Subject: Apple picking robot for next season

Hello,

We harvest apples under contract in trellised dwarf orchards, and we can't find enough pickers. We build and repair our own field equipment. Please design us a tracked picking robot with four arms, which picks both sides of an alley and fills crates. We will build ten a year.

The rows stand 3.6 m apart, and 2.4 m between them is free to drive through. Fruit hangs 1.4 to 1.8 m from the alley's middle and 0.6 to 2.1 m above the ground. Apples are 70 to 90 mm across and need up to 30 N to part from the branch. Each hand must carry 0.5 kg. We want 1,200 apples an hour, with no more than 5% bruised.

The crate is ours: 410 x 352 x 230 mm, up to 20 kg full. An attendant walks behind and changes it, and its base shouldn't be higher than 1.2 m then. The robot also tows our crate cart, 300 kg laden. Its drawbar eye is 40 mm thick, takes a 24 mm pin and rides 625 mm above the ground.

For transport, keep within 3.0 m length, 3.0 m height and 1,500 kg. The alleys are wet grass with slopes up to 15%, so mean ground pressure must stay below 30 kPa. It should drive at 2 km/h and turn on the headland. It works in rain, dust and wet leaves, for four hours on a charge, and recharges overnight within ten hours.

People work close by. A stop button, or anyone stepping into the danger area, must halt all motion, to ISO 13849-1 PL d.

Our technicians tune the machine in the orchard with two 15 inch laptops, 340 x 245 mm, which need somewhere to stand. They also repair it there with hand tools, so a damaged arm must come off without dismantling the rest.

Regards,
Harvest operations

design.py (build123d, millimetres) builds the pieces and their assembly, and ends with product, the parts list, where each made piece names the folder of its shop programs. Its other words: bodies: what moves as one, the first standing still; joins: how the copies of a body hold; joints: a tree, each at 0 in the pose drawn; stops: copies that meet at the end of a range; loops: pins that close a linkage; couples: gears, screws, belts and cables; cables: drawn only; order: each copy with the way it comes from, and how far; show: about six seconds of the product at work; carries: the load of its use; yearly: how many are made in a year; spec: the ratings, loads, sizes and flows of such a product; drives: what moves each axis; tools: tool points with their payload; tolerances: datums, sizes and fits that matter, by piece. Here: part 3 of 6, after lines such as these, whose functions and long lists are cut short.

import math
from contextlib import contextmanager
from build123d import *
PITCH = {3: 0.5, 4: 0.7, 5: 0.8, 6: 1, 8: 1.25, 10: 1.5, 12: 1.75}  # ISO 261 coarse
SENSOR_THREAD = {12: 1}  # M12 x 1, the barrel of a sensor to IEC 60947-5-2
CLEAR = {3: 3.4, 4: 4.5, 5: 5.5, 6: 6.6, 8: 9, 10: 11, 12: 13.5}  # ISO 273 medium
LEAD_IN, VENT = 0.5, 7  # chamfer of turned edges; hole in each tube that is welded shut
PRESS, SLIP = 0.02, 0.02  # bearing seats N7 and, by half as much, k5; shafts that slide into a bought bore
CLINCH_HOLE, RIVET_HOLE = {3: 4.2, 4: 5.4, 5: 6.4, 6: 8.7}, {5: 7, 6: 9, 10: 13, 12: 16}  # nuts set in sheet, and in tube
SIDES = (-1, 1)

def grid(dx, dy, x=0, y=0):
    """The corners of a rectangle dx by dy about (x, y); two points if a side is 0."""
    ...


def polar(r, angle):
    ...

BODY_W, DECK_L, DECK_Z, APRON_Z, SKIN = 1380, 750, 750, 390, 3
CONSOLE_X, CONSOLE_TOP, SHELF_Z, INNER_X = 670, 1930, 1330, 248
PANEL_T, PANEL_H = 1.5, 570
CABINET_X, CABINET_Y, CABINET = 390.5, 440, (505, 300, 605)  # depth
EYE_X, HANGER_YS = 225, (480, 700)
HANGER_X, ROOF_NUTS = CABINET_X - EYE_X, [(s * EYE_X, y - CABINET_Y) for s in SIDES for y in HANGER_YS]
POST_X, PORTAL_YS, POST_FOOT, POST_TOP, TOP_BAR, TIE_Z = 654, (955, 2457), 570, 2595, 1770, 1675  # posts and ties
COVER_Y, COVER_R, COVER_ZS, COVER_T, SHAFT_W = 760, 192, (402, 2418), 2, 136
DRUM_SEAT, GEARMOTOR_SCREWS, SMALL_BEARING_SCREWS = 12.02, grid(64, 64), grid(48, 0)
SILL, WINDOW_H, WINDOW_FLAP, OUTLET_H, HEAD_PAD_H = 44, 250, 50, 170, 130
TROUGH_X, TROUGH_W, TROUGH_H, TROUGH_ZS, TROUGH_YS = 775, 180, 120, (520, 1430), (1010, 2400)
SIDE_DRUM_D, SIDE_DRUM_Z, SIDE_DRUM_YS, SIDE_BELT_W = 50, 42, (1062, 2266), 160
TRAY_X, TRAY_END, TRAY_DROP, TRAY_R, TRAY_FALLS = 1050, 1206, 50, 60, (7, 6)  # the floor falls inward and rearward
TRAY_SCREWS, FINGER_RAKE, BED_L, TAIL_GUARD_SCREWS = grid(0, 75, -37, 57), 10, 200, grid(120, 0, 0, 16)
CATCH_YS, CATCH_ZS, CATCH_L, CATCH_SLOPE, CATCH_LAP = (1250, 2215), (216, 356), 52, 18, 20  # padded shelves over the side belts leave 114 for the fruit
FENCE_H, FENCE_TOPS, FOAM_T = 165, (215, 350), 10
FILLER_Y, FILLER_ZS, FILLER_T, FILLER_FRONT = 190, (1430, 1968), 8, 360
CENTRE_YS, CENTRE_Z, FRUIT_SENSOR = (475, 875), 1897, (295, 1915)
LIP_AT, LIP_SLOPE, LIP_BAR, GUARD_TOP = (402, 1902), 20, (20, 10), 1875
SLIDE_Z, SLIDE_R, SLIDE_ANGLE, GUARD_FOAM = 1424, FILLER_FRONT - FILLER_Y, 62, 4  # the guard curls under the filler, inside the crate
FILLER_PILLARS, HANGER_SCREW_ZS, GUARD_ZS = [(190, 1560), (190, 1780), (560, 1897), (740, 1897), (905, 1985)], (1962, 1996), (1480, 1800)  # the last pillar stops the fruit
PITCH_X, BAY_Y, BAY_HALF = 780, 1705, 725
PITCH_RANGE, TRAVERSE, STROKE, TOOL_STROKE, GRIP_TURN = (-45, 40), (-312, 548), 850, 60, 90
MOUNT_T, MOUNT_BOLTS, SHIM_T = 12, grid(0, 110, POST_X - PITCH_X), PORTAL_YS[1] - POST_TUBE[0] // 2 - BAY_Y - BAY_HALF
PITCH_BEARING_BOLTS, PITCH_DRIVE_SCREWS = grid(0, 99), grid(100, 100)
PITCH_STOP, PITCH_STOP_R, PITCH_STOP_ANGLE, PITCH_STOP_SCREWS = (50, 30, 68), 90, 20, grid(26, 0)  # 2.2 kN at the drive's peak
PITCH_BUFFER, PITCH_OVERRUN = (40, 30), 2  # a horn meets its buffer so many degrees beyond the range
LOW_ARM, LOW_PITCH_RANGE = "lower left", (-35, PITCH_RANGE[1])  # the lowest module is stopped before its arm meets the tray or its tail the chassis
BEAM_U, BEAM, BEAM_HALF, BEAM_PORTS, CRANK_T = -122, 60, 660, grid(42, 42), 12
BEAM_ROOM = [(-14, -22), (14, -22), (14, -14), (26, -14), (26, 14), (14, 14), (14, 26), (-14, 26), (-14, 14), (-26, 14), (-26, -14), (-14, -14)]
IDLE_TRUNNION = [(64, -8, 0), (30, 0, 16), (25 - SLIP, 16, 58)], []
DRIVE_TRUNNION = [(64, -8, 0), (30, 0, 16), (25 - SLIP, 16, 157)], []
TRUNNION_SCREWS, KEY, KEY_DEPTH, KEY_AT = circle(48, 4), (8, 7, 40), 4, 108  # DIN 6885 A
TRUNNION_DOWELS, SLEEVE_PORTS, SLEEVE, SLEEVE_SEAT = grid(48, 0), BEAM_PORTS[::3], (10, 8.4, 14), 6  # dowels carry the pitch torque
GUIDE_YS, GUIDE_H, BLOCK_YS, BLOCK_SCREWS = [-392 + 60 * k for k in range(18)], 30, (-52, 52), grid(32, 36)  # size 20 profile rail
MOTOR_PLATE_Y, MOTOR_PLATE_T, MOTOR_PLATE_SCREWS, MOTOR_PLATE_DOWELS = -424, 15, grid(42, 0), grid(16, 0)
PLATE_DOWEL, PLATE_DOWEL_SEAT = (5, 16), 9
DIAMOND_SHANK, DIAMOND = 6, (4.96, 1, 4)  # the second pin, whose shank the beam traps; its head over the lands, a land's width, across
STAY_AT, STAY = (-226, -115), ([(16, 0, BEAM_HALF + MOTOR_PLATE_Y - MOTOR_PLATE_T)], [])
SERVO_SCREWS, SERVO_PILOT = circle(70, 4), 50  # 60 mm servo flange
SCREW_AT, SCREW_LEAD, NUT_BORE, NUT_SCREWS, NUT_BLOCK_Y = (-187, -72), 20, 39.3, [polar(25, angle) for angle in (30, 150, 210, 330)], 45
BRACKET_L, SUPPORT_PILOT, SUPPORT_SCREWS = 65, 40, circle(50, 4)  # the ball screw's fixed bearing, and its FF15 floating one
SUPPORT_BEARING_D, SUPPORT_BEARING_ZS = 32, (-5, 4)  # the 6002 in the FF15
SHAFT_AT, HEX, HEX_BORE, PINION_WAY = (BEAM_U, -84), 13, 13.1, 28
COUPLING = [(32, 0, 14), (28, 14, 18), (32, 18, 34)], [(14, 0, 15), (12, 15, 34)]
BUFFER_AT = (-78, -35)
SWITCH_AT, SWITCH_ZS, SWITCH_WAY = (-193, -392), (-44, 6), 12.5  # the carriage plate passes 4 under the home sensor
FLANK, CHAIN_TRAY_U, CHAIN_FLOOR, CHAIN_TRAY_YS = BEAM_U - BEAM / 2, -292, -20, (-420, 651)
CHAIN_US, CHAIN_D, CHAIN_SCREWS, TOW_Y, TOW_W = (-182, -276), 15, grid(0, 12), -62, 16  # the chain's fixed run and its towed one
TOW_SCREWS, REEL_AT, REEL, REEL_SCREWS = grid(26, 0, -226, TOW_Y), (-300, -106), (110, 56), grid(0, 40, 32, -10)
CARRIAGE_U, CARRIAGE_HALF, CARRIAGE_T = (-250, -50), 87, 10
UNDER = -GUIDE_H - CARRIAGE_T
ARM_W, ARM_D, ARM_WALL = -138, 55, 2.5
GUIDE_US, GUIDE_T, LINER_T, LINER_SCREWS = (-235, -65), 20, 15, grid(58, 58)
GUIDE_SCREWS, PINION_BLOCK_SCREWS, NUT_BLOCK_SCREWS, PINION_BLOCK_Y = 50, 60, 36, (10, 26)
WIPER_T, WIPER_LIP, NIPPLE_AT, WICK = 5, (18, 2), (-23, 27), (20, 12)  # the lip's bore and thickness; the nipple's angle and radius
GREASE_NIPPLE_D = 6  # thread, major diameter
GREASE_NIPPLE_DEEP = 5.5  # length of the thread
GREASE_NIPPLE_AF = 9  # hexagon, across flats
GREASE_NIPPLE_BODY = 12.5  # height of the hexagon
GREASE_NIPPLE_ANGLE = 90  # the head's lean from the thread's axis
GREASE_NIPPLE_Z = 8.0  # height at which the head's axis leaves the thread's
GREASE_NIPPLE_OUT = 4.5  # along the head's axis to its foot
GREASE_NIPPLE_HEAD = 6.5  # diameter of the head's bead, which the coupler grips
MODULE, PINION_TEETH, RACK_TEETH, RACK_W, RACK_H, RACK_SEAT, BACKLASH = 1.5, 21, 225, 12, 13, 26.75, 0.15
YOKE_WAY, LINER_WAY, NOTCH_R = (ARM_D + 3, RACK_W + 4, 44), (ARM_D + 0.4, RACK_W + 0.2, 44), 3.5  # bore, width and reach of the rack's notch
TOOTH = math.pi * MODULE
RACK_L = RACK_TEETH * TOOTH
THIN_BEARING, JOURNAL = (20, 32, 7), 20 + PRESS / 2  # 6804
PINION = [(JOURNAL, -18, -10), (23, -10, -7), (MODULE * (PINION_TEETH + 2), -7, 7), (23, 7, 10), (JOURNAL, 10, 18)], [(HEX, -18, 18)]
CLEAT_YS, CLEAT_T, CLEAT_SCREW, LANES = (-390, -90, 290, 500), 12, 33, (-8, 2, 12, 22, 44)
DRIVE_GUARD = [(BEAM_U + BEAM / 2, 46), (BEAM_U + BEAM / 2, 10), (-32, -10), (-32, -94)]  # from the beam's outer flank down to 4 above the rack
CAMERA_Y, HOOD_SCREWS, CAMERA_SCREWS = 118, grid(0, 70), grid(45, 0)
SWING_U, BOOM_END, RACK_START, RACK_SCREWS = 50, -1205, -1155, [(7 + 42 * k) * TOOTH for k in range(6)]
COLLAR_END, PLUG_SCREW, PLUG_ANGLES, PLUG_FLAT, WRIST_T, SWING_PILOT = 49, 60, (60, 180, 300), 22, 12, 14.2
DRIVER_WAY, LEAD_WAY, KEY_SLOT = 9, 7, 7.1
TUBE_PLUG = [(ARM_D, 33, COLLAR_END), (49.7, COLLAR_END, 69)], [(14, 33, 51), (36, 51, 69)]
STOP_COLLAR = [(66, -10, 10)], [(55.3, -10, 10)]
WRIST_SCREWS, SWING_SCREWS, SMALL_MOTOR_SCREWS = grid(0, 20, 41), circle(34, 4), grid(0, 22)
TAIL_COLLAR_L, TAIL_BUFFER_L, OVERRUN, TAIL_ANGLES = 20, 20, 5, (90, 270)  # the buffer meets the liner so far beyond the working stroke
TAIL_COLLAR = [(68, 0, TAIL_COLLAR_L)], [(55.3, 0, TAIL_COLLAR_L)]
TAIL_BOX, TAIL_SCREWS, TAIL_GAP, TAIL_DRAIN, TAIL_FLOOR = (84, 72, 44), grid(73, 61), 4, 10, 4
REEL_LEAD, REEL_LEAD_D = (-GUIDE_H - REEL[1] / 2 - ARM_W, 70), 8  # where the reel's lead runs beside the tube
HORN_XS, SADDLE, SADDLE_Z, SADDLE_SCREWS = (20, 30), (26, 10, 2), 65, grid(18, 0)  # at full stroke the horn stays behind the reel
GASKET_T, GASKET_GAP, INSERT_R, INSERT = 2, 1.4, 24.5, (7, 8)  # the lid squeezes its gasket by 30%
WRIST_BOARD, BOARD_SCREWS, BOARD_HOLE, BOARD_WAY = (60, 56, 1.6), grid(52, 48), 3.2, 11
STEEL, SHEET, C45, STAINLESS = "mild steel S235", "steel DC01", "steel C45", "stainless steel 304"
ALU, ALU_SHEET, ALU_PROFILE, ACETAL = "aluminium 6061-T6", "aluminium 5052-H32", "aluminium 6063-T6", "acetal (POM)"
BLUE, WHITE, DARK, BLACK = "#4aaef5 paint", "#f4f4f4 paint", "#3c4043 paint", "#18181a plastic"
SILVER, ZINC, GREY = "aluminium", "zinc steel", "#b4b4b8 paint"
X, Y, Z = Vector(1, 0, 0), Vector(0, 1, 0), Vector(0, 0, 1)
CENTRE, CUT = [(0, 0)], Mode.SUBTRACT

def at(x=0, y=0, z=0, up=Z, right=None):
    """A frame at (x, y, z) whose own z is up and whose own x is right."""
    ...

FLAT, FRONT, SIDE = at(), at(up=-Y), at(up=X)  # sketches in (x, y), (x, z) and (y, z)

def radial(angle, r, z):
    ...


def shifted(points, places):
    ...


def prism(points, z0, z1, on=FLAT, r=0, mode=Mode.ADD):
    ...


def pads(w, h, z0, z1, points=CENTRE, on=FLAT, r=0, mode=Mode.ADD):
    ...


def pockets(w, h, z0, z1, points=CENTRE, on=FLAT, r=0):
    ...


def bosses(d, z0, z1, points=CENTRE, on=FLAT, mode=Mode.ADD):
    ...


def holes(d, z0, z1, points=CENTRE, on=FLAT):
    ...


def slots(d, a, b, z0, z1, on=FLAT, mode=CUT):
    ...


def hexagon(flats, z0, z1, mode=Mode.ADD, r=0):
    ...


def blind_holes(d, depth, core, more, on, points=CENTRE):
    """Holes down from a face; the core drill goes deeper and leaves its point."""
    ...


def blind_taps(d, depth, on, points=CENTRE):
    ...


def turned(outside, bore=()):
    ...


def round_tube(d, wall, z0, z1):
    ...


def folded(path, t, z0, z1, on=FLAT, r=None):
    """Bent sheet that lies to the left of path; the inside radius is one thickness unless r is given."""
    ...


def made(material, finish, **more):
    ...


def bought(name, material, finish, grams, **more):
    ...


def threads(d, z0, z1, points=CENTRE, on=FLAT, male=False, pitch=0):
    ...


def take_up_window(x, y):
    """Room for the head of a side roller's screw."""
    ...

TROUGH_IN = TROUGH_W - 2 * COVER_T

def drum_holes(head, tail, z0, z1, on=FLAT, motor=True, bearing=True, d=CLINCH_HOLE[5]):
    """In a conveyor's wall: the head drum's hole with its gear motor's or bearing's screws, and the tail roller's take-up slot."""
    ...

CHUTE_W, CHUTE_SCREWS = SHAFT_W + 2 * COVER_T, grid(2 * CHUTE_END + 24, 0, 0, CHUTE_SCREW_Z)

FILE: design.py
@made(SHEET, BLUE)
def make_trough_end():
    with BuildPart() as p:
        pads(TROUGH_IN, TROUGH_H - COVER_T, 0, COVER_T, [(0, (TROUGH_H + COVER_T) / 2)], r=3)
    return p.part


@made(SHEET, BLUE)
def make_tail_guard():  # shuts the trough's rear end, and with it the tail roller's nip
    with BuildPart() as p:
        folded([(30, 0), (-PANEL_T, 0), (-PANEL_T, TROUGH_H)], PANEL_T, 1 - TROUGH_W / 2, TROUGH_W / 2 - 1, SIDE)
        holes(CLEAR[5], -PANEL_T, 0, TAIL_GUARD_SCREWS)
    return p.part


CATCH_HALF = (CATCH_YS[1] - CATCH_YS[0]) / 2


def catch_shelf(z):
    """Laps a trough's wall and slopes down over its belt, high enough for fruit to pass below. No fall is over 150."""
    u, v = polar(CATCH_L, -CATCH_SLOPE)
    folded([(0, TROUGH_H - CATCH_LAP), (0, z), (u, z + v)], PANEL_T, -CATCH_HALF, CATCH_HALF)


@made(SHEET, BLUE)
def make_catch_shelf():
    with BuildPart() as p:
        catch_shelf(CATCH_ZS[0])
    return p.part


@made(SHEET, BLUE)
def make_high_catch_shelf():  # the lower right arm stands higher, so its fruit comes down over two shelves
    with BuildPart() as p:
        catch_shelf(CATCH_ZS[1])
    return p.part


@made(SHEET, BLUE)
def make_catch_fence():
    with BuildPart() as p:
        pads(2 * CATCH_HALF, FENCE_H, 0, PANEL_T, [(0, -FENCE_H / 2)], r=10)
    return p.part


@made("foam", "#30343a foam")
def make_catch_pad():
    with BuildPart() as p:
        pads(2 * CATCH_HALF - 20, CATCH_L, 0, FOAM_T, r=5)
    return p.part


TRAY_IN = TROUGH_X + TROUGH_W / 2
TRAY_W, TRAY_L, TRAY_LIP = TRAY_X - TRAY_IN, TRAY_END - COVER_Y, TRAY_IN - POST_X - COVER_R - 2
TRAY_NUTS = shifted(TRAY_SCREWS, [(TRAY_IN - POST_X, z - TRAY_DROP) for z in TROUGH_ZS])


def tray_ramp(s=1):
    inward, rearward = (math.tan(math.radians(fall)) for fall in TRAY_FALLS)
    return at(0, 0, SILL - 6, Vector(-inward, -s * rearward, s), Vector(s, 0, inward))


@made(STEEL, BLUE)
def make_tray_tab():  # rests the tray on the elevator's cover
    with BuildPart() as p:
        prism([(-50, 0, 6), (0, 0), (0, TROUGH_H - 16), (-50, TROUGH_H - 16, 6)], -SKIN / 2, SKIN / 2)
        holes(CLEAR[6], -SKIN, SKIN, TRAY_SCREWS)
    return p.part


def tray_wall(s):
    folded([(-TRAY_LIP, 0), (TRAY_W, 0), (TRAY_W, TRAY_L), (0, TRAY_L)], COVER_T, -TROUGH_H / 2, TROUGH_H / 2, r=TRAY_R)
    pads(20, 40, TRAY_W - COVER_T, TRAY_W, [(TRAY_L / 2, s * TROUGH_H / 2)], SIDE, 5)  # two tabs stand on the rim
    pads(20, 40, -TRAY_L, COVER_T - TRAY_L, [(TRAY_W / 2 - 10, s * TROUGH_H / 2)], FRONT, 5)


@made(SHEET, BLUE)
def make_left_tray_wall():
    with BuildPart() as p:
        tray_wall(-1)
    return p.part


@made(SHEET, BLUE)
def make_right_tray_wall():
    with BuildPart() as p:
        tray_wall(1)
    return p.part


@made(SHEET, BLUE)
def make_tray_kerb():
    with BuildPart() as p:
        prism([(CHUTE_W, 0), (TRAY_L - COVER_T, 0), (TRAY_L - COVER_T, TROUGH_H - 6), (CHUTE_W, TROUGH_H - 6, 8)], -COVER_T / 2, COVER_T / 2)
        take_up_window(SIDE_DRUM_YS[0] - COVER_Y, SIDE_DRUM_Z + TRAY_DROP)
    return p.part


def tray_sheet(t, inset):
    """The tray's plan, as it falls on the sloping floor."""
    a, b, end, ramp = COVER_T + inset, TRAY_W - COVER_T - inset, TRAY_L - COVER_T - inset, Plane(tray_ramp())
    plan = [(-TRAY_LIP, a, 0), (b, a, TRAY_R + 4), (b, end, TRAY_R + 4), (a, end, 0), (a, CHUTE_W - 4, 0), (-TRAY_LIP, CHUTE_W - 4, 0)]
    lifted = [(Vector(x, y, -ramp.z_dir.dot(Vector(x, y)) / ramp.z_dir.Z), r) for x, y, r in plan]
    prism([(p.dot(ramp.x_dir), p.dot(ramp.y_dir), r) for p, r in lifted], -t / 2, t / 2)


@made(SHEET, BLUE)
def make_tray_floor():
    with BuildPart() as p:
        tray_sheet(COVER_T, 0.17)
    return p.part


@made("foam", "#30343a foam")
def make_tray_liner():
    with BuildPart() as p:
        tray_sheet(6, 4)
    return p.part


@made(ALU, "#e6e6ea paint")
def make_filler_side():
    rear, top, low = FILLER_Y - 45, FILLER_ZS[1] + 44, CENTRE_Z - 55
    with BuildPart() as p:
        prism([(rear, FILLER_ZS[0] - 35), (FILLER_FRONT, FILLER_ZS[0] - 35, 40), (FILLER_FRONT, low), (CENTRE_YS[1] + 50, low), (CENTRE_YS[1] + 50, top), (rear, top)], 0, FILLER_T, r=10)
        drum_holes((FILLER_Y, FILLER_ZS[1]), (FILLER_Y, FILLER_ZS[0]), 0, FILLER_T, d=5)
        drum_holes((CENTRE_YS[1], CENTRE_Z), (CENTRE_YS[0], CENTRE_Z), 0, FILLER_T, d=5)
        holes(CLEAR[8], 0, FILLER_T, FILLER_PILLARS)
        holes(CLEAR[5], 0, FILLER_T, [LIP_AT])
        holes(12, 0, FILLER_T, [FRUIT_SENSOR])
        holes(CLEAR[6], 0, FILLER_T, [(y, z) for y in HANGER_YS for z in HANGER_SCREW_ZS])
        slots(36, (FILLER_FRONT - 70, GUARD_ZS[0]), (FILLER_FRONT - 70, GUARD_ZS[1]), 0, FILLER_T)  # sight slot
        for z in GUARD_ZS:
            blind_taps(4, 10, at(FILLER_FRONT, z, FILLER_T / 2, X))
    return p.part


FILLER_HALF = SHAFT_W / 2 + FILLER_T
GUARD_SCREWS = [(s * (FILLER_HALF - FILLER_T / 2), z) for s in SIDES for z in GUARD_ZS]
ROOF_Z = SHELF_Z + CABINET[2]


def guard_sheet(inset, t, w):
    """Upright along the descending fingers, then round their tips, so that they let the fruit down to the crate's floor."""
    r, (c, n) = SLIDE_R - inset, polar(1, SLIDE_ANGLE)
    reach = r * math.tan(math.radians(SLIDE_ANGLE / 2))
    y, z = FILLER_Y + r, SLIDE_Z - reach
    folded([(y, GUARD_TOP), (y, z), (y - (reach + 12) * n, z - (reach + 12) * c)], t, -w / 2, w / 2, SIDE, r)


@made(ALU_SHEET, SILVER)
def make_filler_guard():
    shoulder = GUARD_ZS[1] + 30
    with BuildPart() as p:
        guard_sheet(0, COVER_T, 2 * FILLER_HALF + 10)
        pockets(40, 2 * (GUARD_TOP - shoulder), -FILLER_FRONT - COVER_T, -FILLER_FRONT, grid(SHAFT_W + 36, 0, 0, GUARD_TOP), FRONT, 3)
        holes(CLEAR[4], -FILLER_FRONT - COVER_T, -FILLER_FRONT, GUARD_SCREWS, FRONT)
    return p.part


@made("foam", "#30343a foam")
def make_guard_liner():
    with BuildPart() as p:
        guard_sheet(GUARD_FOAM, GUARD_FOAM, SHAFT_W - 6)
    return p.part

@made(ALU, SILVER)
def make_lip_bar():
    with BuildPart() as p:
        pads(*LIP_BAR, -SHAFT_W / 2, SHAFT_W / 2)
        for s in SIDES:
            blind_taps(5, 14, at(z=s * SHAFT_W / 2, up=Z * s))
    return p.part


@made("rubber EPDM", "black rubber")
def make_filler_lip():  # leads the fruit from the centre belt onto the fingers, and folds away under one that a finger meets
    with BuildPart() as p:
        pads(60, SHAFT_W - 6, 0, 4, [(-16, 0)], r=5)
    return p.part


@bought("photoelectric sensor M12 x 1, 24 V, diffuse, 100 mm range, with plug", "brass", "chrome", 25, threads=threads(12, 0, -FILLER_T, male=True, pitch=SENSOR_THREAD[12]))
def make_fruit_sensor():  # the filler stands until a fruit lies on its fingers, then steps down one row
    with BuildPart() as p:
        bosses(12, -FILLER_T, 36)
        hexagon(17, 0, 4)
    return p.part


@made(ALU, "#e6e6ea paint")
def make_filler_hanger():
    reach = HANGER_X - FILLER_HALF
    with BuildPart() as p:
        prism([(0, 0), (reach + 14, 0), (reach + 14, 12), (54, 12, 6), (54, 76, 4), (0, 76)], -7.5, 7.5)
        holes(CLEAR[6], -12, 0, [(reach, 0)], FRONT)
        for z in HANGER_SCREW_ZS:
            blind_taps(6, 14, at(0, z - ROOF_Z, 0, -X))
    return p.part


# ---------------------------------------------------------------- pitch axis and beam, all
STOP_SEAT = Rot(0, 0, PITCH_STOP_ANGLE) * Pos(PITCH_STOP_R, 0)
HORN_GAP = BAY_HALF - MOUNT_T - BEAM_HALF - CRANK_T / 2


def mount_plate(nose):
    inner = POST_X - PITCH_X - 25
    prism([(inner, -78), *nose, (inner, 78)], 0, MOUNT_T, r=12)
    holes(40, 0, MOUNT_T)
    holes(50, 0, MOUNT_T, [(-88, 0)])
    holes(CLEAR[10], 0, MOUNT_T, MOUNT_BOLTS)
    holes(12, 0, MOUNT_T, PITCH_BEARING_BOLTS)


@made(STEEL, WHITE)
def make_mount_plate():
    with BuildPart() as p:
        mount_plate([(42, -70), (42, 70)])
    return p.part


@made(STEEL, WHITE)
def make_drive_mount_plate():  # carries both drive and stop, so an overrun doesn't load the post's bolts
    with BuildPart() as p:
        mount_plate([(66, -70), (122, 14), (108, 70)])
        holes(8, 0, MOUNT_T, PITCH_DRIVE_SCREWS)
        holes(CLEAR[10], 0, MOUNT_T, PITCH_STOP_SCREWS, STOP_SEAT)
    return p.part


@made(STAINLESS, "stainless steel")
def make_mount_shim():  # its thickness is picked to suit the welded frame
    with BuildPart() as p:
        pads(38, 150, 0, SHIM_T, [(MOUNT_BOLTS[0][0], 0)], r=4)
        holes(CLEAR[12], 0, SHIM_T, MOUNT_BOLTS)
    return p.part


PITCH_BEARING = "two-bolt flange bearing UCFL205, sealed 25 x 52 insert with grub screws, bolts 99 apart"
PITCH_DRIVE = "servo motor 48 V 400 W with brake and absolute encoder on a hollow-shaft hypoid reducer 80:1"


@bought(PITCH_BEARING, "cast iron", "#3d5a4a paint", 535)
def make_pitch_bearing_housing():
    with BuildPart() as p:
        prism([(-65, -11, 10), (0, -37, 30), (65, -11, 10), (65, 11, 10), (0, 37, 30), (-65, 11, 10)], 0, 16, at(right=Y))
        bosses(64, 16, 27)
        holes(34.1, 0, 27)
        holes(16, 0, 16, PITCH_BEARING_BOLTS)
    return p.part


@bought(PITCH_BEARING, "bearing steel", "bright steel", 90, threads=threads(6, 17, 12.5, on=radial(45, 0, 31.5)))
def make_pitch_bearing_insert():
    with BuildPart() as p:
        round_tube(34, 4.5, 2, 36)
        holes(6, 0, 18, on=radial(45, 0, 31.5))
    return p.part


def servo_body(on, start):
    """60 mm servo with brake and encoder cap, from start along z; its hybrid socket points along y."""
    prism([(-30, -22), (-22, -30), (22, -30), (30, -22), (30, 22), (22, 30), (-22, 30), (-30, 22)], start, start + 118, on)
    bosses(56, start + 118, start + 140, on=on)
    bosses(20, 30, 46, on=on * at(0, 0, start + 100, Y))


@bought(PITCH_DRIVE, "aluminium", "#2b2d31 paint", 5400)
def make_pitch_drive():
    with BuildPart() as p:
        pads(120, 120, 0, 12, r=8)
        bosses(112, 12, 80)
        pads(70, 90, 8, 78, [(0, -45)], r=4)
        servo_body(at(0, 0, 43, -Y), 90)
        holes(45.1, 0, 80)
        holes(CLEAR[8], 0, 12, PITCH_DRIVE_SCREWS)
    return p.part


@bought(PITCH_DRIVE, "steel", "bright steel", 650, threads=threads(6, 22.5, 12.5, on=radial(90, 0, 86)))
def make_pitch_output():
    with BuildPart() as p:
        turned([(45, 1, 92)], [(25, 1, 92)])
        pockets(15.8, KEY[0], 1, 92, [(7.9, 0)])
        holes(6, 0, 23, on=radial(90, 0, 86))
    return p.part


@bought("shaft key 8 x 7 x 40 with round ends", C45, "bright steel", 17)
def make_parallel_key():
    with BuildPart() as p:
        slots(KEY[0], *grid(0, KEY[2] - KEY[0]), 0, KEY[1], mode=Mode.ADD)
    return p.part


BUFFER_SEATS = [at(0, s * PITCH_STOP[1] / 2, HORN_GAP, Y * s) for s in SIDES]


@made(ALU, SILVER)
def make_pitch_stop():
    w, t, h = PITCH_STOP
    with BuildPart() as p:
        pads(w, t, 0, h)
        blind_taps(10, 26, at(up=-Z), PITCH_STOP_SCREWS)
        holes(8, -t, 0, on=BUFFER_SEATS[0])
    return p.part


@bought("polyurethane buffer 40 x 30, stud M8, 30 J at 12 mm and 5 kN", "rubber", "black rubber", 60, threads=threads(8, 0, -13, male=True))
def make_pitch_buffer():
    with BuildPart() as p:
        turned([(8, -13, 0), (PITCH_BUFFER[0], 0, PITCH_BUFFER[1])])
    return p.part


@made(C45, ZINC)
def make_idle_trunnion():
    with BuildPart() as p:
        turned(*IDLE_TRUNNION)
        holes(CLEAR[6], -8, 0, TRUNNION_SCREWS)
    return p.part


@made(C45, ZINC)
def make_drive_trunnion():
    with BuildPart() as p:
        turned(*DRIVE_TRUNNION)
        holes(CLEAR[6], -8, 0, TRUNNION_SCREWS)
        holes(6, -8, 0, TRUNNION_DOWELS)
        slots(KEY[0], *grid(0, KEY[2] - KEY[0], 0, KEY_AT), 12.5 - KEY_DEPTH, 13, SIDE)
    return p.part


def crank_blank():
    prism([(0, -50), (0, 50), (BEAM_U - 34, 66), (-222, -46), (-242, -100), (-242, -131), (-200, -131), (-88, -108)], 0, CRANK_T, r=8)
    bosses(124, 0, CRANK_T)


def crank_holes():
    holes(30.2, 0, CRANK_T)
    holes(6, 0, CRANK_T, TRUNNION_SCREWS + [BUFFER_AT])
    holes(CLEAR[8], 0, CRANK_T, shifted(BEAM_PORTS, [(BEAM_U, BEAM / 2)]) + [STAY_AT])
    holes(SLEEVE[0], 0, CRANK_T, shifted(SLEEVE_PORTS, [(BEAM_U, BEAM / 2)]))
    holes(20, 0, CRANK_T, [SHAFT_AT, (BEAM_U, BEAM / 2)])
    holes(SUPPORT_PILOT + 0.4, 0, CRANK_T, [SCREW_AT])
    holes(5, 0, CRANK_T, shifted(SMALL_BEARING_SCREWS, [SHAFT_AT]) + shifted(SUPPORT_SCREWS, [SCREW_AT]))


@made(ALU, SILVER)
def make_crank_plate():
    with BuildPart() as p:
        crank_blank()
        crank_holes()
    return p.part


def crank_horns(down, up):
    """Two horns, which land flat on the pitch stop's buffers at these angles."""
    face, tip = PITCH_STOP[1] / 2 + PITCH_BUFFER[1], PITCH_STOP_R + PITCH_BUFFER[0] / 2 + 3
    for s, end in zip(SIDES, (down, up)):
        horn = [(0, 0), (20, -s * face), (tip, -s * face, 3), (tip, -s * (face + 15), 6), (-25, -s * (face + 55)), (-50, -s * 30)]
        prism(horn, 0, CRANK_T, Rot(0, 0, PITCH_STOP_ANGLE - end))


@made(ALU, SILVER)
def make_drive_crank_plate():
    with BuildPart() as p:
        crank_blank()
        crank_horns(PITCH_RANGE[0] - PITCH_OVERRUN, PITCH_RANGE[1] + PITCH_OVERRUN)
        crank_holes()
        holes(6, 0, CRANK_T, TRUNNION_DOWELS)
    return p.part


@made(ALU, SILVER)
def make_low_arm_crank_plate():
    with BuildPart() as p:
        crank_blank()
        crank_horns(LOW_PITCH_RANGE[0] - PITCH_OVERRUN, LOW_PITCH_RANGE[1])
        crank_holes()
        holes(6, 0, CRANK_T, TRUNNION_DOWELS)
    return p.part


@bought("slotted spring dowel sleeve 10 x 8.4 x 14", "spring steel", "blackened steel", 2.5)
def make_dowel_sleeve():  # 0.3 over size when free; drawn as fitted and without its slot
    d, bore, length = SLEEVE
    with BuildPart() as p:
        turned([(d + 0.09, 0, length)])
        holes(bore, 0, length)
    return p.part


@made(ALU_PROFILE, SILVER)
def make_beam():  # z runs against the module's y
    with BuildPart() as p:
        pads(BEAM, BEAM, -BEAM_HALF, BEAM_HALF, r=3)
        prism(BEAM_ROOM, -BEAM_HALF, BEAM_HALF, r=2, mode=CUT)
        holes(8 - PITCH[8], -BEAM_HALF, BEAM_HALF, BEAM_PORTS)
        for s in SIDES:
            holes(8, BEAM_HALF - 27, BEAM_HALF, BEAM_PORTS, at(up=Z * s))
            for place in SLEEVE_PORTS:
                blind_holes(SLEEVE[0], SLEEVE_SEAT + 0.5, SLEEVE[0] - 0.2, 0.5, at(*place, s * BEAM_HALF, Z * s))
        holes(5, 0, BEAM / 2, [(0, -y) for y in GUIDE_YS], FRONT)
        holes(RIVET_HOLE[5], -BEAM / 2, 0, shifted(HOOD_SCREWS, [(0, -CAMERA_Y)]), FRONT)
        holes(RIVET_HOLE[5], -BEAM / 2, BEAM / 2, [(CLEAT_SCREW - BEAM / 2, -y) for y in CLEAT_YS], SIDE)
        for d, start, places in ((CLEAR[6], -BEAM / 2, MOTOR_PLATE_SCREWS), (5, 0, MOTOR_PLATE_DOWELS)):
            holes(d, start, BEAM / 2, shifted(places, [(0, MOTOR_PLATE_T / 2 - MOTOR_PLATE_Y)]), FRONT)
    return p.part


GUIDE = "profile rail size 20, 1076 long, chrome-plated against rust, with two sealed, self-lubricating carriages, 17.8 kN"


def rail_section(play):
    half = [(10 + play, -play), (10 + play, 8), (7.3 + play, 10), (7.3 + play, 12), (10 + play, 14), (10 + play, 17.5 + play)]
    return half + [(-x, z) for x, z in half[::-1]]


@bought(GUIDE, "bearing steel", "ground steel", 2380)
def make_guide_rail():
    with BuildPart() as p:
        prism(rail_section(0), -GUIDE_YS[-1] - 28, 28 - GUIDE_YS[0], FRONT)
        holes(6, 0, 9, [(0, y) for y in GUIDE_YS])
        holes(9.5, 9, 18, [(0, y) for y in GUIDE_YS])
    return p.part


@bought(GUIDE, "bearing steel", "ground steel", 300, threads=threads(5, GUIDE_H, GUIDE_H - 7, BLOCK_SCREWS))
def make_guide_carriage():
    with BuildPart() as p:
        pads(44, 50.5, 4.6, GUIDE_H)
        pads(42, 77.5, 4.6, GUIDE_H - 1)
        prism(rail_section(0.1), -40, 40, FRONT, mode=CUT)
        holes(5, GUIDE_H - 7, GUIDE_H, BLOCK_SCREWS)
    return p.part


@made(ALU, SILVER)
def make_motor_plate():
    edge = at(BEAM_U, 0, MOTOR_PLATE_T / 2, Y)
    with BuildPart() as p:
        prism([(-62, 0), (FLANK, 0), (FLANK, -18, 7), (-200, -18), (-226, -44), (-238, -100), (-238, -127), (-86, -127), (-62, -50)], 0, MOTOR_PLATE_T, r=4)
        holes(SERVO_PILOT + 0.1, 0, MOTOR_PLATE_T, [SCREW_AT, SHAFT_AT])
        holes(5, 0, MOTOR_PLATE_T, shifted(SERVO_SCREWS, [SHAFT_AT]))
        holes(CLEAR[5], 0, MOTOR_PLATE_T, shifted(SERVO_SCREWS, [SCREW_AT]))
        holes(CLEAR[8], 0, MOTOR_PLATE_T, [STAY_AT])
        holes(6, 0, MOTOR_PLATE_T, [BUFFER_AT])
        blind_taps(6, 17, edge, MOTOR_PLATE_SCREWS)
        for d, depth, place in zip((PLATE_DOWEL[0], DIAMOND_SHANK), (PLATE_DOWEL_SEAT + 2, PLATE_DOWEL_SEAT), MOTOR_PLATE_DOWELS):
            blind_holes(d, depth, d - 0.2, 0.5, edge, [place])
    return p.part


@bought("stepped diamond locating pin, hardened: shank 6 m6 x 9, head 4.96 x 7 with 1 mm lands", "steel", "ground steel", 2.6)
def make_diamond_pin():  # its lands stand square to the line from the round dowel, so the holes' distance may stray 0.09
    d, length, (head, land, across) = DIAMOND_SHANK, PLATE_DOWEL[1], DIAMOND
    edge = math.sqrt(head**2 - land**2) / 2
    with BuildPart() as p:
        turned([(d + PRESS / 2, 0, PLATE_DOWEL_SEAT), (head, PLATE_DOWEL_SEAT, length)])
        relief = [(land / 2, edge), (land / 2, d), (d, d), (d, -d), (land / 2, -d), (land / 2, -edge), (across / 2, 0)]
        for angle in (0, 180):
            prism(relief, PLATE_DOWEL_SEAT, length, Rot(0, 0, angle), mode=CUT)
    return p.part


@made(ALU, SILVER)
def make_motor_stay():  # props the motor plate against the ball screw's thrust
    with BuildPart() as p:
        turned(*STAY)
        blind_taps(8, 20, at(up=-Z))
        blind_taps(8, 20, at(z=STAY[0][0][2]))
    return p.part


TRAVERSE_SERVO = "servo motor 48 V 400 W, 1.27 N m, 3000 rpm, with brake and absolute encoder"
TELESCOPE_SERVO = "servo motor 48 V 400 W with brake, absolute encoder and planetary gearbox 5:1"


def servo_flange(length):
    pads(60, 60, 0, 8, r=4)
    bosses(SERVO_PILOT, -3, 0)
    holes(14.1, -3, 30)
    holes(CLEAR[5], 0, 8, SERVO_SCREWS)
    holes(11, 8, length, SERVO_SCREWS)


def servo_shaft():
    turned([(14, -30, 30)])
    pads(4, 5, -29, -12, [(7, 0)])  # key


@bought(TRAVERSE_SERVO, "aluminium", "#202124 paint", 1600)
def make_traverse_servo():
    with BuildPart() as p:
        servo_body(FLAT, 8)
        servo_flange(150)
    return p.part


@bought(TRAVERSE_SERVO, "steel", "bright steel", 75)
def make_traverse_rotor():
    with BuildPart() as p:
        servo_shaft()
    return p.part


@bought(TELESCOPE_SERVO, "aluminium", "#202124 paint", 2500)
def make_telescope_servo():
    with BuildPart() as p:
        bosses(58, 8, 62)
        servo_body(FLAT, 62)
        servo_flange(204)
    return p.part


@bought(TELESCOPE_SERVO, "steel", "bright steel", 75)
def make_telescope_output():
    with BuildPart() as p:
        servo_shaft()
    return p.part


def coupling_hubs():
    turned(*COUPLING)
    pockets(9.3, 5, 0, 15, [(4.65, 0)])


@bought("clamp coupling 32 x 34, bores 14 with keyway and 12", "aluminium", SILVER, 60)
def make_coupling():
    with BuildPart() as p:
        coupling_hubs()
    return p.part


@bought("clamp coupling 32 x 34, 12.5 N m, 25 N m peak, bores 14 with keyway and hexagon 13", "aluminium", SILVER, 60)
def make_hexagon_coupling():
    with BuildPart() as p:
        coupling_hubs()
        hexagon(HEX, *COUPLING[1][1][1:], CUT)
    return p.part


BALL_SCREW = "ball screw 20 x 20, 1140 long, chrome-plated against rust, ends machined for 15 mm supports, with self-lubricating flanged nut and wipers"
FIXED_END = "fixed end support in a bracket for a 60 mm flange: sealed pair of 7002 angular contact bearings, 4.6 kN axial"
FLOATING_END = "floating end support FF15, sealed 6002 bearing"
SCREW_SHOULDER, LOCK_NUT_YS = MOTOR_PLATE_Y + 2, (MOTOR_PLATE_Y - 29, MOTOR_PLATE_Y - 19)
SHAFT_ENDS = MOTOR_PLATE_Y + 18, MOTOR_PLATE_Y + 20, BEAM_HALF - 16, BEAM_HALF + 2


@bought(BALL_SCREW, "bearing steel", "ground steel", 2500, threads=threads(15, LOCK_NUT_YS[1] + 2, LOCK_NUT_YS[0], male=True, pitch=1))
def make_ball_screw():
    a, (b, _), c = LOCK_NUT_YS[0] - 18, LOCK_NUT_YS, BEAM_HALF - 4
    with BuildPart() as p:
        turned([(12, a, b), (15, b, SCREW_SHOULDER), (20, SCREW_SHOULDER, c), (15 + PRESS / 2, c, c + 13)])
    return p.part


@bought(BALL_SCREW, "bearing steel", "ground steel", 420)
def make_ball_nut():
    with BuildPart() as p:
        turned([(39, -45, 0), (62, 0, 10)], [(20.1, -45, 10)])
        pockets(62, 20, 0, 10, grid(0, 66))
        holes(CLEAR[5], 0, 10, NUT_SCREWS)
    return p.part


@bought(FIXED_END, "aluminium", "#202124 paint", 420, threads=threads(5, 0, 14, SERVO_SCREWS) + threads(5, BRACKET_L, BRACKET_L - 15, SERVO_SCREWS))
def make_fixed_end_bracket():
    with BuildPart() as p:
        pads(60, 60, 0, BRACKET_L, r=4)
        bosses(SERVO_PILOT, -MOTOR_PLATE_T, 0)
        holes(22.1, -MOTOR_PLATE_T, 3)
        holes(42, 3, BRACKET_L)
        holes(SERVO_PILOT + 0.1, BRACKET_L - 4, BRACKET_L)
        pockets(30, 46, 0, 30, [(0, 29)], FRONT, 5)  # the way to lock nut and coupling
        holes(5, 0, 14, SERVO_SCREWS)
        holes(5, BRACKET_L - 15, BRACKET_L, SERVO_SCREWS)
    return p.part


@bought(FIXED_END, "bearing steel", "ground steel", 32)
def make_fixed_end_rings():
    with BuildPart() as p:
        round_tube(22, 3.5, -MOTOR_PLATE_T - 2, 4)
    return p.part


@bought("precision lock nut M15 x 1", "steel", "blackened steel", 20, threads=threads(15, *LOCK_NUT_YS, pitch=1))
def make_ball_screw_lock_nut():
    with BuildPart() as p:
        hexagon(22, *LOCK_NUT_YS)
        holes(15, *LOCK_NUT_YS)
    return p.part


@bought(FLOATING_END, "steel", "blackened steel", 142)
def make_floating_end_housing():  # it slides over the bearing, which floats in it
    with BuildPart() as p:
        pads(52, 52, 0, 9, r=12)
        bosses(SUPPORT_PILOT, -8, 0)
        holes(SUPPORT_BEARING_D + SLIP, -8, 9)
        chamfer(p.faces().sort_by(Axis.Z)[-1].inner_wires()[0].edges(), LEAD_IN)
        holes(CLEAR[5], 0, 9, SUPPORT_SCREWS)
    return p.part


@bought(FLOATING_END, "bearing steel", "ground steel", 14)
def make_floating_end_ring():
    with BuildPart() as p:
        round_tube(22, 3.5, *SUPPORT_BEARING_ZS)
    return p.part


@bought(FLOATING_END, "bearing steel", "ground steel", 18)
def make_floating_end_outer_ring():
    with BuildPart() as p:
        turned([(SUPPORT_BEARING_D, *SUPPORT_BEARING_ZS)])
        holes(22.1, *SUPPORT_BEARING_ZS)
    return p.part


@bought("hexagon drive shaft 13 across flats, 1068 long, hardened and hard-chromed, with a 12 mm lead-in and a 12 mm journal", "steel", "chrome", 1210)
def make_hexagon_shaft():
    a, b, c, d = SHAFT_ENDS
    with BuildPart() as p:
        turned([(12, a, d)])
        hexagon(HEX, b, c, r=0.8)
    return p.part


@bought("polyurethane buffer 20 x 25, stud M6", "rubber", "black rubber", 16, threads=threads(6, 0, -10, male=True))
def make_buffer():
    with BuildPart() as p:
        turned([(6, -10, 0), (20, 0, 25)])
    return p.part


@bought("inductive proximity sensor M12 x 1, 24 V, 8 mm range on all metals, with angled plug", "brass", "chrome", 30, threads=threads(12, 0, -30, male=True, pitch=SENSOR_THREAD[12]))
def make_home_sensor():
    with BuildPart() as p:
        bosses(12, *SWITCH_ZS)
        hexagon(17, 0, 4)
    return p.part


@bought("sensor lock nut M12 x 1", "brass", "chrome", 4, threads=threads(12, 0, 4, pitch=SENSOR_THREAD[12]))
def make_sensor_nut():
    with BuildPart() as p:
        gland_nut(12, 17)
    return p.part


@bought("five-way cable cleat with rubber inserts", "PA6", BLACK, 12)
def make_cable_cleat():
    low, high = LANES[0] - 6, LANES[-1] + 6
    with BuildPart() as p:
        pads(16, high - low, 0, CLEAT_T, [(0, (low + high) / 2)], r=2)
        holes(8.6, -8, 8, [(w, CLEAT_T / 2) for w in LANES], SIDE)
        holes(CLEAR[5], 0, CLEAT_T, [(0, CLEAT_SCREW)])
    return p.part


CHAIN_ANCHOR = CHAIN_US[0], sum(TRAVERSE) / 2 + TOW_Y


@made(ALU_SHEET, SILVER)
def make_chain_tray():  # the energy chain lies in it on its side; it also roofs the ball screw
    with BuildPart() as p:
        folded([(CHAIN_TRAY_U, 4), (CHAIN_TRAY_U, CHAIN_FLOOR), (FLANK, CHAIN_FLOOR), (FLANK, LANES[-1] + 6)], PANEL_T, -CHAIN_TRAY_YS[1], -CHAIN_TRAY_YS[0], FRONT)
        holes(CLEAR[5], FLANK - PANEL_T, FLANK, [(y, CLEAT_SCREW) for y in CLEAT_YS], SIDE)
        holes(CLEAR[3], CHAIN_FLOOR, 0, shifted(CHAIN_SCREWS, [CHAIN_ANCHOR]))
        holes(SWITCH_WAY, CHAIN_FLOOR, 0, [SWITCH_AT])
    return p.part


@made(ALU_SHEET, SILVER)
def make_drive_guard():  # shuts rail, hexagon shaft, rack nip and ball screw off from the bay's open side, and from the rain
    with BuildPart() as p:
        folded(DRIVE_GUARD, PANEL_T, -CHAIN_TRAY_YS[1], -CHAIN_TRAY_YS[0], FRONT)
        holes(CLEAR[5], DRIVE_GUARD[0][0], DRIVE_GUARD[0][0] + PANEL_T, [(y, CLEAT_SCREW) for y in CLEAT_YS], SIDE)
    return p.part


@bought("end link with strain relief for an energy chain 15 x 15, bend radius 48", "PA6", BLACK, 8, threads=threads(3, 0, 6, CHAIN_SCREWS))
def make_chain_end():
    with BuildPart() as p:
        pads(18, 26, 0, 24, r=2)
        holes(3, 0, 6, CHAIN_SCREWS)
    return p.part


@made(ALU_SHEET, SILVER)
def make_tow_bracket():  # tows the energy chain, and carries the cable reel
    u, foot = CHAIN_TRAY_U - 10, -GUIDE_H
    with BuildPart() as p:
        folded([(CHAIN_US[1] + 12, TOW_W), (u, TOW_W), (u, foot), (-204, foot)], SKIN, -TOW_Y - 18, 18 - TOW_Y, FRONT)
        prism([(u + 14, TOW_Y), (u + 14, -150, 6), (-246, -150, 6), (-246, TOW_Y - 28), (-236, TOW_Y - 18), (-236, TOW_Y)], foot, foot + SKIN)
        holes(CLEAR[5], foot, foot + SKIN, TOW_SCREWS + shifted(REEL_SCREWS, [REEL_AT]))
        holes(CLEAR[3], 0, TOW_W, shifted(CHAIN_SCREWS, [(CHAIN_US[1], TOW_Y)]))
    return p.part


@bought("spring cable reel with slip rings, 1.2 m of four-core cable for 24 V 6 A and CAN, IP65", "PA6", BLACK, 650, threads=threads(5, 0, -10, REEL_SCREWS))
def make_cable_reel():  # keeps the wrist's lead taut beside the arm tube over the telescope's stroke
    with BuildPart() as p:
        bosses(REEL[0], -REEL[1], 0)
        fillet(p.edges().sort_by(Axis.Z)[0], 8)
        holes(5, -10, 0, REEL_SCREWS)
    return p.part


@made(ALU_SHEET, SILVER)
def make_camera_hood():
    with BuildPart() as p:
        folded([(-14, 0), (20, 0), (20, 46), (66, 46)], COVER_T, -55, 55, FRONT)
        holes(CLEAR[5], 0, COVER_T, HOOD_SCREWS)
        holes(CLEAR[3], 18, 20, shifted(CAMERA_SCREWS, [(0, 26)]), SIDE)
    return p.part


@bought("stereo depth camera 90 x 25 x 25, USB 3, 5 V 3 W", "aluminium", "#33353a paint", 75, threads=threads(3, 0, 5, CAMERA_SCREWS))
def make_depth_camera():
    with BuildPart() as p:
        slots(25, (-32.5, 0), (32.5, 0), 0, 25, mode=Mode.ADD)
        holes(9, 24, 25, [(-32, 0), (-12, 0), (18, 0), (32, 0)])
        holes(3, 0, 5, CAMERA_SCREWS)
    return p.part


# ---------------------------------------------------------------- carriage and telescope, all
GUIDE_HOLES = [(u, s * GUIDE_SCREWS / 2) for u in GUIDE_US for s in SIDES]
BLOCK_HOLES = grid(PINION_BLOCK_SCREWS, sum(PINION_BLOCK_Y), BEAM_U) + grid(NUT_BLOCK_SCREWS, 0, SCREW_AT[0], NUT_BLOCK_Y - MOTOR_PLATE_T / 2)
RUNNER_HOLES = shifted(BLOCK_SCREWS, [(BEAM_U, y) for y in BLOCK_YS])


@made(ALU, SILVER)
def make_carriage_plate():
    with BuildPart() as p:
        pads(CARRIAGE_U[1] - CARRIAGE_U[0], 2 * CARRIAGE_HALF, 0, CARRIAGE_T, [(sum(CARRIAGE_U) / 2, 0)], r=10)
        holes(CLEAR[6], 0, CARRIAGE_T, GUIDE_HOLES)
        holes(CLEAR[5], 0, CARRIAGE_T, BLOCK_HOLES + RUNNER_HOLES)
        holes(5, 0, CARRIAGE_T, TOW_SCREWS)
    return p.part


def tube_way(bore, w, reach, t):
    holes(bore, 0, t)
    pockets(w, reach, 0, t, [(0, reach / 2)], r=NOTCH_R)


@made(ALU, SILVER)
def make_guide_yoke():
    top = UNDER - ARM_W
    with BuildPart() as p:
        prism([(-40, -40, 10), (40, -40, 10), (40, top), (-40, top)], 0, GUIDE_T)
        tube_way(*YOKE_WAY, GUIDE_T)
        holes(5, 0, GUIDE_T, LINER_SCREWS)
        blind_taps(6, 14, at(0, top, GUIDE_T / 2, Y), grid(GUIDE_SCREWS, 0))
    return p.part


@made(ACETAL, BLACK)
def make_guide_liner():  # bears and wipes the tube; its slot keys the rack
    with BuildPart() as p:
        pads(80, 92, 0, LINER_T, [(0, 6)], r=10)
        tube_way(*LINER_WAY, LINER_T)
        holes(CLEAR[5], 0, LINER_T, LINER_SCREWS)
    return p.part


PINION_BLOCK_T = PINION_BLOCK_Y[1] - PINION_BLOCK_Y[0]
NIPPLE_SEAT = radial(*NIPPLE_AT, (WIPER_LIP[1] + PINION_BLOCK_T - THIN_BEARING[2]) / 2)


@made(ALU, SILVER)
def make_pinion_block():  # the room between bearing and wiper holds the hexagon's grease
    top, t = UNDER - SHAFT_AT[1], PINION_BLOCK_T
    flank = [(NIPPLE_AT[1] - w * math.sin(math.radians(NIPPLE_AT[0]))) / math.cos(math.radians(NIPPLE_AT[0])) for w in (-22, 20)]
    half = [(flank[0], -22, 10), (flank[1], 20, 10), (flank[1], top)]
    with BuildPart() as p:
        prism(half + [(-u, *rest) for u, *rest in half[::-1]], 0, t)
        holes(WIPER_LIP[0], 0, t)
        holes(PINION_WAY, WIPER_LIP[1], t)
        holes(THIN_BEARING[1] - PRESS, t - THIN_BEARING[2], t)
        holes(6, -NIPPLE_AT[1], 0, on=NIPPLE_SEAT)
        blind_taps(5, 12, at(0, top, t / 2, Y), grid(PINION_BLOCK_SCREWS, 0))
    return p.part


@made("felt", "#d8d0b8 fabric")
def make_shaft_wiper():  # bonded to the pinion's end: wipes the grit off the hexagon, and leaves a film of grease
    with BuildPart() as p:
        bosses(PINION_WAY - 4, 0, WIPER_T)
        hexagon(HEX, 0, WIPER_T, CUT)
    return p.part


@made("felt", "#d8d0b8 fabric")
def make_pinion_wick():  # soaked in food-grade oil; rides on the pinion, which oils the rack
    tip, top = PINION[0][2][0] / 2 - 0.3, UNDER - SHAFT_AT[1]
    with BuildPart() as p:
        pads(WICK[0], top - tip, -WICK[1] / 2, WICK[1] / 2, [(0, (top + tip) / 2)])
    return p.part


@bought("grease nipple M6, DIN 71412 C, 90 degrees", ZINC, ZINC, 8.3, threads=threads(GREASE_NIPPLE_D, -GREASE_NIPPLE_DEEP, 0, male=True))
def make_grease_nipple():
    lean = math.radians(GREASE_NIPPLE_ANGLE)
    along = (math.sin(lean), 0, math.cos(lean))
    with BuildPart() as nipple:
        Cylinder(GREASE_NIPPLE_D / 2, GREASE_NIPPLE_DEEP, align=(Align.CENTER, Align.CENTER, Align.MAX))
        chamfer(nipple.edges().group_by(Axis.Z)[0], 0.6)
        with BuildSketch():
            RegularPolygon(GREASE_NIPPLE_AF / 2, 6, major_radius=False, rotation=30)  # a flat faces +x
        extrude(amount=GREASE_NIPPLE_BODY)
        with BuildSketch(Plane(origin=(0, 0, GREASE_NIPPLE_Z), x_dir=(along[2], 0, -along[0]), z_dir=(0, -1, 0))):  # half the head
            f = GREASE_NIPPLE_OUT
            Polygon((0, 0), (3, 0), (3, f), (2.45, f + 1.4), (2.45, f + 2.8), (GREASE_NIPPLE_HEAD / 2, f + 3.8), (GREASE_NIPPLE_HEAD / 2, f + 4.9), (1.6, f + 7.5), (0, f + 7.5), align=None)
        revolve(axis=Axis((0, 0, GREASE_NIPPLE_Z), along))
        with Locations(Plane(origin=(0, 0, GREASE_NIPPLE_Z), x_dir=(along[2], 0, -along[0]), z_dir=along).offset(GREASE_NIPPLE_OUT + 7.5)):
            Cylinder(1, 1, mode=Mode.SUBTRACT)
            with Locations((0, 0, -0.9)):
                Sphere(0.9)  # the ball that closes it
        with Locations((0, 0, -GREASE_NIPPLE_DEEP)):
            Cylinder(1.25, GREASE_NIPPLE_DEEP + GREASE_NIPPLE_Z, align=(Align.CENTER, Align.CENTER, Align.MIN), mode=Mode.SUBTRACT)
    return nipple.part


@made(ALU, SILVER)
def make_nut_block():
    top = UNDER - SCREW_AT[1]
    with BuildPart() as p:
        prism([(-31, -26, 8), (31, -26, 8), (31, top), (-31, top)], 0, MOTOR_PLATE_T)
        holes(NUT_BORE, 0, MOTOR_PLATE_T)
        holes(5, 0, MOTOR_PLATE_T, NUT_SCREWS)
        blind_taps(5, 11, at(0, top, MOTOR_PLATE_T / 2, Y), grid(NUT_BLOCK_SCREWS, 0))
    return p.part


@made("case-hardening steel 16MnCr5", "blackened steel")
def make_pinion():  # greased, its hardened bore drags 130 N on the hexagon at the rated torque
    pitch_r, angle = MODULE * PINION_TEETH / 2, math.radians(20)
    base, root = pitch_r * math.cos(angle), pitch_r - 1.25 * MODULE

    def flank(r):
        roll = math.acos(min(base / r, 1))
        return polar(r, math.degrees((math.pi * MODULE / 2 + BACKLASH) / (2 * pitch_r) + math.tan(roll) - roll - math.tan(angle) + angle))

    side = [flank(r) for r in (root, base, pitch_r - 0.3, pitch_r + 0.4, pitch_r + 1, pitch_r + 2)]
    with BuildPart() as p:
        turned(*PINION)
        with BuildSketch():
            with PolarLocations(0, PINION_TEETH):
                Polygon(*[(x, -y) for x, y in side], *side[::-1], align=None)
        extrude(amount=7, both=True, mode=CUT)
        hexagon(HEX_BORE, -18, 18, CUT, 0.6)
    return p.part


@made(C45, ZINC)
def make_rack():  # teeth toward x, a gap at each half pitch along z
    line, half, slope = RACK_H - MODULE, TOOTH / 4 + BACKLASH / 2, math.tan(math.radians(20))
    gap = [(h * MODULE, s * (half + h * MODULE * slope)) for h, s in ((1, -1), (-1.25, -1), (-1.25, 1), (1, 1))]
    with BuildPart() as p:
        prism([(0, 0), (RACK_H, 0), *shifted(gap, [(line, (k + 0.5) * TOOTH) for k in range(RACK_TEETH)]), (RACK_H, RACK_L), (0, RACK_L)], -RACK_W / 2, RACK_W / 2, FRONT)
        for z in RACK_SCREWS:
            blind_holes(4, 7.2, 4 - PITCH[4], 1.2, at(0, 0, z, -X))
    return p.part


@made(ALU, SILVER)
def make_arm_tube():
    with BuildPart() as p:
        round_tube(ARM_D, ARM_WALL, BOOM_END, -COLLAR_END)
        pockets(4, 20, BOOM_END, -COLLAR_END, [(RACK_SEAT + 2, 0)])  # the rack's seat
        holes(CLEAR[4], 0, ARM_D, [(0, RACK_START + z) for z in RACK_SCREWS], SIDE)
        holes(DRIVER_WAY, -ARM_D, 0, [(0, RACK_START + z) for z in RACK_SCREWS], SIDE)  # underneath: drains, and the driver's way to the rack's screws
        for angle in PLUG_ANGLES:
            holes(CLEAR[4], 0, ARM_D, on=radial(angle, 0, -PLUG_SCREW))
        holes(CLEAR[6], -ARM_D, ARM_D, [(0, BOOM_END + TAIL_COLLAR_L / 2)], FRONT)
    return p.part


@made(ALU, "black anodised aluminium")
def make_stop_collar():  # the telescope's inner stop: it backs a ring buffer like the tail's
    with BuildPart() as p:
        turned(*STOP_COLLAR)
        for angle in PLUG_ANGLES:
            holes(CLEAR[4], 0, ARM_D, on=radial(angle, 0, 0))
    return p.part


@made(ALU, SILVER)
def make_tail_collar():  # the telescope's outer stop: 3 kN from the buffer, into the tube by two M6 screws
    with BuildPart() as p:
        turned(*TAIL_COLLAR)
        holes(CLEAR[6], -ARM_D, ARM_D, [(0, TAIL_COLLAR_L / 2)], FRONT)
    return p.part

@bought("cellular polyurethane ring buffer 68 x 55 x 20, 15 J at 10 mm and 3 kN", "rubber", "black rubber", 14)
def make_tail_buffer():
    (outside,), (bore,) = TAIL_COLLAR
    with BuildPart() as p:
        bosses(outside[0], 0, TAIL_BUFFER_L)
        holes(bore[0], 0, TAIL_BUFFER_L)
    return p.part


def tail_rim(z0, z1):
    w, h, _ = TAIL_BOX
    pads(w, h, z0, z1, r=7)
    pockets(w - 6, h - 6, z0, z1, r=4)
    bosses(9.6, z0, z1, TAIL_SCREWS)


SADDLE_SEAT = at(REEL_LEAD[0], -REEL_LEAD[1], SADDLE_Z, X)


def tail_horn():
    """Holds the reel's lead in line with its pull."""
    (_, h, deep), (x, y), (length, width, _) = TAIL_BOX, REEL_LEAD, SADDLE
    wall, near, far, end = 1 - h / 2, length / 2 - y, -length / 2 - y, SADDLE_Z + width / 2
    prism([(wall, TAIL_FLOOR), (far, deep, 10), (far, end), (near, end), (wall, deep - TAIL_FLOOR)], *HORN_XS, SIDE)
    pads(length, width, HORN_XS[1] - x, 0, on=SADDLE_SEAT)
    holes(REEL_LEAD_D, end - width, end, [(x, -y)])
    holes(2.3, -9, 0, SADDLE_SCREWS, SADDLE_SEAT)


@made("PA12", BLACK)
def make_tail_box():  # the wrist board's housing, shut off from the tube, which drains past it
    w, h, deep = TAIL_BOX
    top, tip = deep + GASKET_GAP, -TAIL_GAP - TAIL_COLLAR_L
    with BuildPart() as p:
        tail_rim(TAIL_FLOOR, deep)
        pads(w, h, 0, TAIL_FLOOR, r=7)
        bosses(4.6, deep, top, TAIL_SCREWS)  # the lid's stops
        bosses(8.4, TAIL_FLOOR, 12, BOARD_SCREWS)
        turned([(49.7, tip, -TAIL_GAP), (ARM_D, -TAIL_GAP, 0)], [(26, tip, 0)])
        pockets(ARM_D, TAIL_DRAIN, tip, 0, [(-ARM_D / 2, 0)])
        holes(12.3, 0, TAIL_FLOOR)
        holes(2.3, top - 9, top, TAIL_SCREWS)
        holes(2.3, 3, 12, BOARD_SCREWS)
        for angle in TAIL_ANGLES:
            holes(INSERT[0], 0, ARM_D, on=radial(angle, 0, tip + TAIL_COLLAR_L / 2))
        tail_horn()
    return p.part


@bought("ribbed strain relief saddle, cable 8, holes 18 apart", "PA6", BLACK, 1)
def make_lead_saddle():  # takes the cable reel's pull; drawn without the ribs that bite into the sheath
    length, width, t = SADDLE
    with BuildPart() as p:
        pads(length, width, 0, t, r=2)
        bosses(REEL_LEAD_D + 2 * t, -width / 2, width / 2, on=FRONT)
        split(bisect_by=Plane.XY)
        holes(REEL_LEAD_D, -width / 2, width / 2, on=FRONT)
        holes(CLEAR[3], 0, t, SADDLE_SCREWS)
    return p.part


@made("foam", "#30343a foam")
def make_tail_gasket():  # closed-cell and self-adhesive; drawn at its free height into the lid
    with BuildPart() as p:
        tail_rim(0, GASKET_T)
        holes(4.6, 0, GASKET_T, TAIL_SCREWS)
    return p.part


def make_threaded_insert():
    with BuildPart() as p:
        round_tube(INSERT[0], 0.5, -INSERT[1], 0)
    return p.part


def gland(d, flats, h, lead):
    """Drawn tightened on its cable."""
    bosses(d, -8, 0)
    hexagon(flats, 0, 4)
    turned([(flats - 0.5, 4, h - 4), (d, h - 4, h)])
    holes(lead, -8, h)


def gland_nut(d, flats):
    hexagon(flats, 0, 4)
    holes(d, 0, 4)


@bought("cable gland M16 x 1.5 with sealing ring, cable 4.5 to 10, IP68", "PA6", BLACK, 6, threads=threads(16, 0, -8, male=True, pitch=1.5))
def make_lid_gland():
    with BuildPart() as p:
        gland(16, 19, 22, REEL_LEAD_D)
    return p.part


@bought("gland lock nut M16 x 1.5", "PA6", BLACK, 1.5, threads=threads(16, 0, 4, pitch=1.5))
def make_lid_gland_nut():
    with BuildPart() as p:
        gland_nut(16, 22)
    return p.part


@bought("cable gland M12 x 1.5 with sealing ring, cable 3.5 to 7, IP68", "PA6", BLACK, 4, threads=threads(12, 0, -8, male=True, pitch=1.5))
def make_floor_gland():
    with BuildPart() as p:
        gland(12, 15, 20, 5)
    return p.part


@bought("gland lock nut M12 x 1.5", "PA6", BLACK, 1, threads=threads(12, 0, 4, pitch=1.5))
def make_floor_gland_nut():
    with BuildPart() as p:
        gland_nut(12, 17)
    return p.part


@made("acrylic", "clear")
def make_tail_lid():
    with BuildPart() as p:
        pads(*TAIL_BOX[:2], 0, SKIN, r=7)
        holes(CLEAR[3], 0, SKIN, TAIL_SCREWS)
        holes(16.2, 0, SKIN, [TAIL_ENTRY])
    return p.part


TAIL_ENTRY = (0, 19)


@bought("push-in cable grommet with strain relief, hole 16, cable 9", "rubber EPDM", "black rubber", 4)
def make_grommet():
    with BuildPart() as p:
        turned([(16.6, -5, 0), (21, 0, 6)], [(9.5, -5, 6)])
    return p.part


@bought("rubber grommet, hole 7, lead 3", "rubber EPDM", "black rubber", 0.3)
def make_lead_grommet():
    with BuildPart() as p:
        turned([(LEAD_WAY + 0.4, -3.5, 0), (10, 0, 1.5)], [(3.6, -3.5, 1.5)])
    return p.part


@made("FR4", "green plastic")
def make_wrist_board():
    with BuildPart() as p:
        pads(*WRIST_BOARD[:2], 0, WRIST_BOARD[2])
        holes(BOARD_HOLE, 0, WRIST_BOARD[2], BOARD_SCREWS)
        holes(BOARD_WAY, 0, WRIST_BOARD[2])  # the wrist's cable goes down the tube
    return p.part


# ---------------------------------------------------------------- wrist
@made(ALU, SILVER)
def make_tube_plug():
    with BuildPart() as p:
        turned(*TUBE_PLUG)
        pockets(10, ARM_D, 33, COLLAR_END + LEAD_IN, [(PLUG_FLAT + 5, 0)])
        blind_taps(6, 14.5, at(PLUG_FLAT, 0, 0, X), [(y, z) for z, y in WRIST_SCREWS])
        holes(CLEAR[3], 33, 51, SMALL_MOTOR_SCREWS)
        for angle in PLUG_ANGLES + (0, 120, 240):
            holes(4, 10, ARM_D, on=radial(angle, 0, PLUG_SCREW))
    return p.part


@made(ALU, SILVER)
def make_wrist_plate():
    with BuildPart() as p:
        bosses(56, 0, WRIST_T)
        prism([(8, -26), (COLLAR_END - 0.5, -26, 6), (COLLAR_END - 0.5, 26, 6), (8, 26)], 0, WRIST_T)
        holes(SWING_PILOT, 0, WRIST_T)
        holes(CLEAR[4], 0, WRIST_T, SWING_SCREWS)
        holes(CLEAR[6], 0, WRIST_T, WRIST_SCREWS)
    return p.part


SWING = "sealed joint servo actuator 57 mm, 24 V 40 W, gearbox 50:1, 8 N m, hollow shaft, output bearing, encoder and CAN driver"
TOOL_SLIDE = "servo motor 28 mm, 24 V 30 W, 0.15 N m, encoder and CAN driver, with lead screw Tr8 x 8 and nut"
TWIST = "brushless gear motor 28 mm, 24 V 15 W, 30:1, 1.2 N m, encoder and CAN driver"
GRIP = "bus servo 20 x 34 x 26, 12 V 10 W, 1.2 N m, current feedback, with crank horn"


@bought(SWING, "aluminium", "#8b8d94 paint", 310, threads=threads(4, -PLUG_FLAT, 10 - PLUG_FLAT, SWING_SCREWS))
def make_swing_actuator():
    with BuildPart() as p:
        turned([(14, -PLUG_FLAT - 3, -PLUG_FLAT), (57, -PLUG_FLAT, PLUG_FLAT - 2)])
        holes(44.1, 8, PLUG_FLAT)
        holes(4, -PLUG_FLAT, 10 - PLUG_FLAT, SWING_SCREWS)
    return p.part


@bought(SWING, "steel", "bright steel", 70, threads=threads(4, PLUG_FLAT, PLUG_FLAT - 10, SWING_SCREWS))
def make_swing_output():
    with BuildPart() as p:
        turned([(44, 8, PLUG_FLAT), (14, PLUG_FLAT, PLUG_FLAT + 3)])
        holes(4, PLUG_FLAT - 10, PLUG_FLAT, SWING_SCREWS)
    return p.part
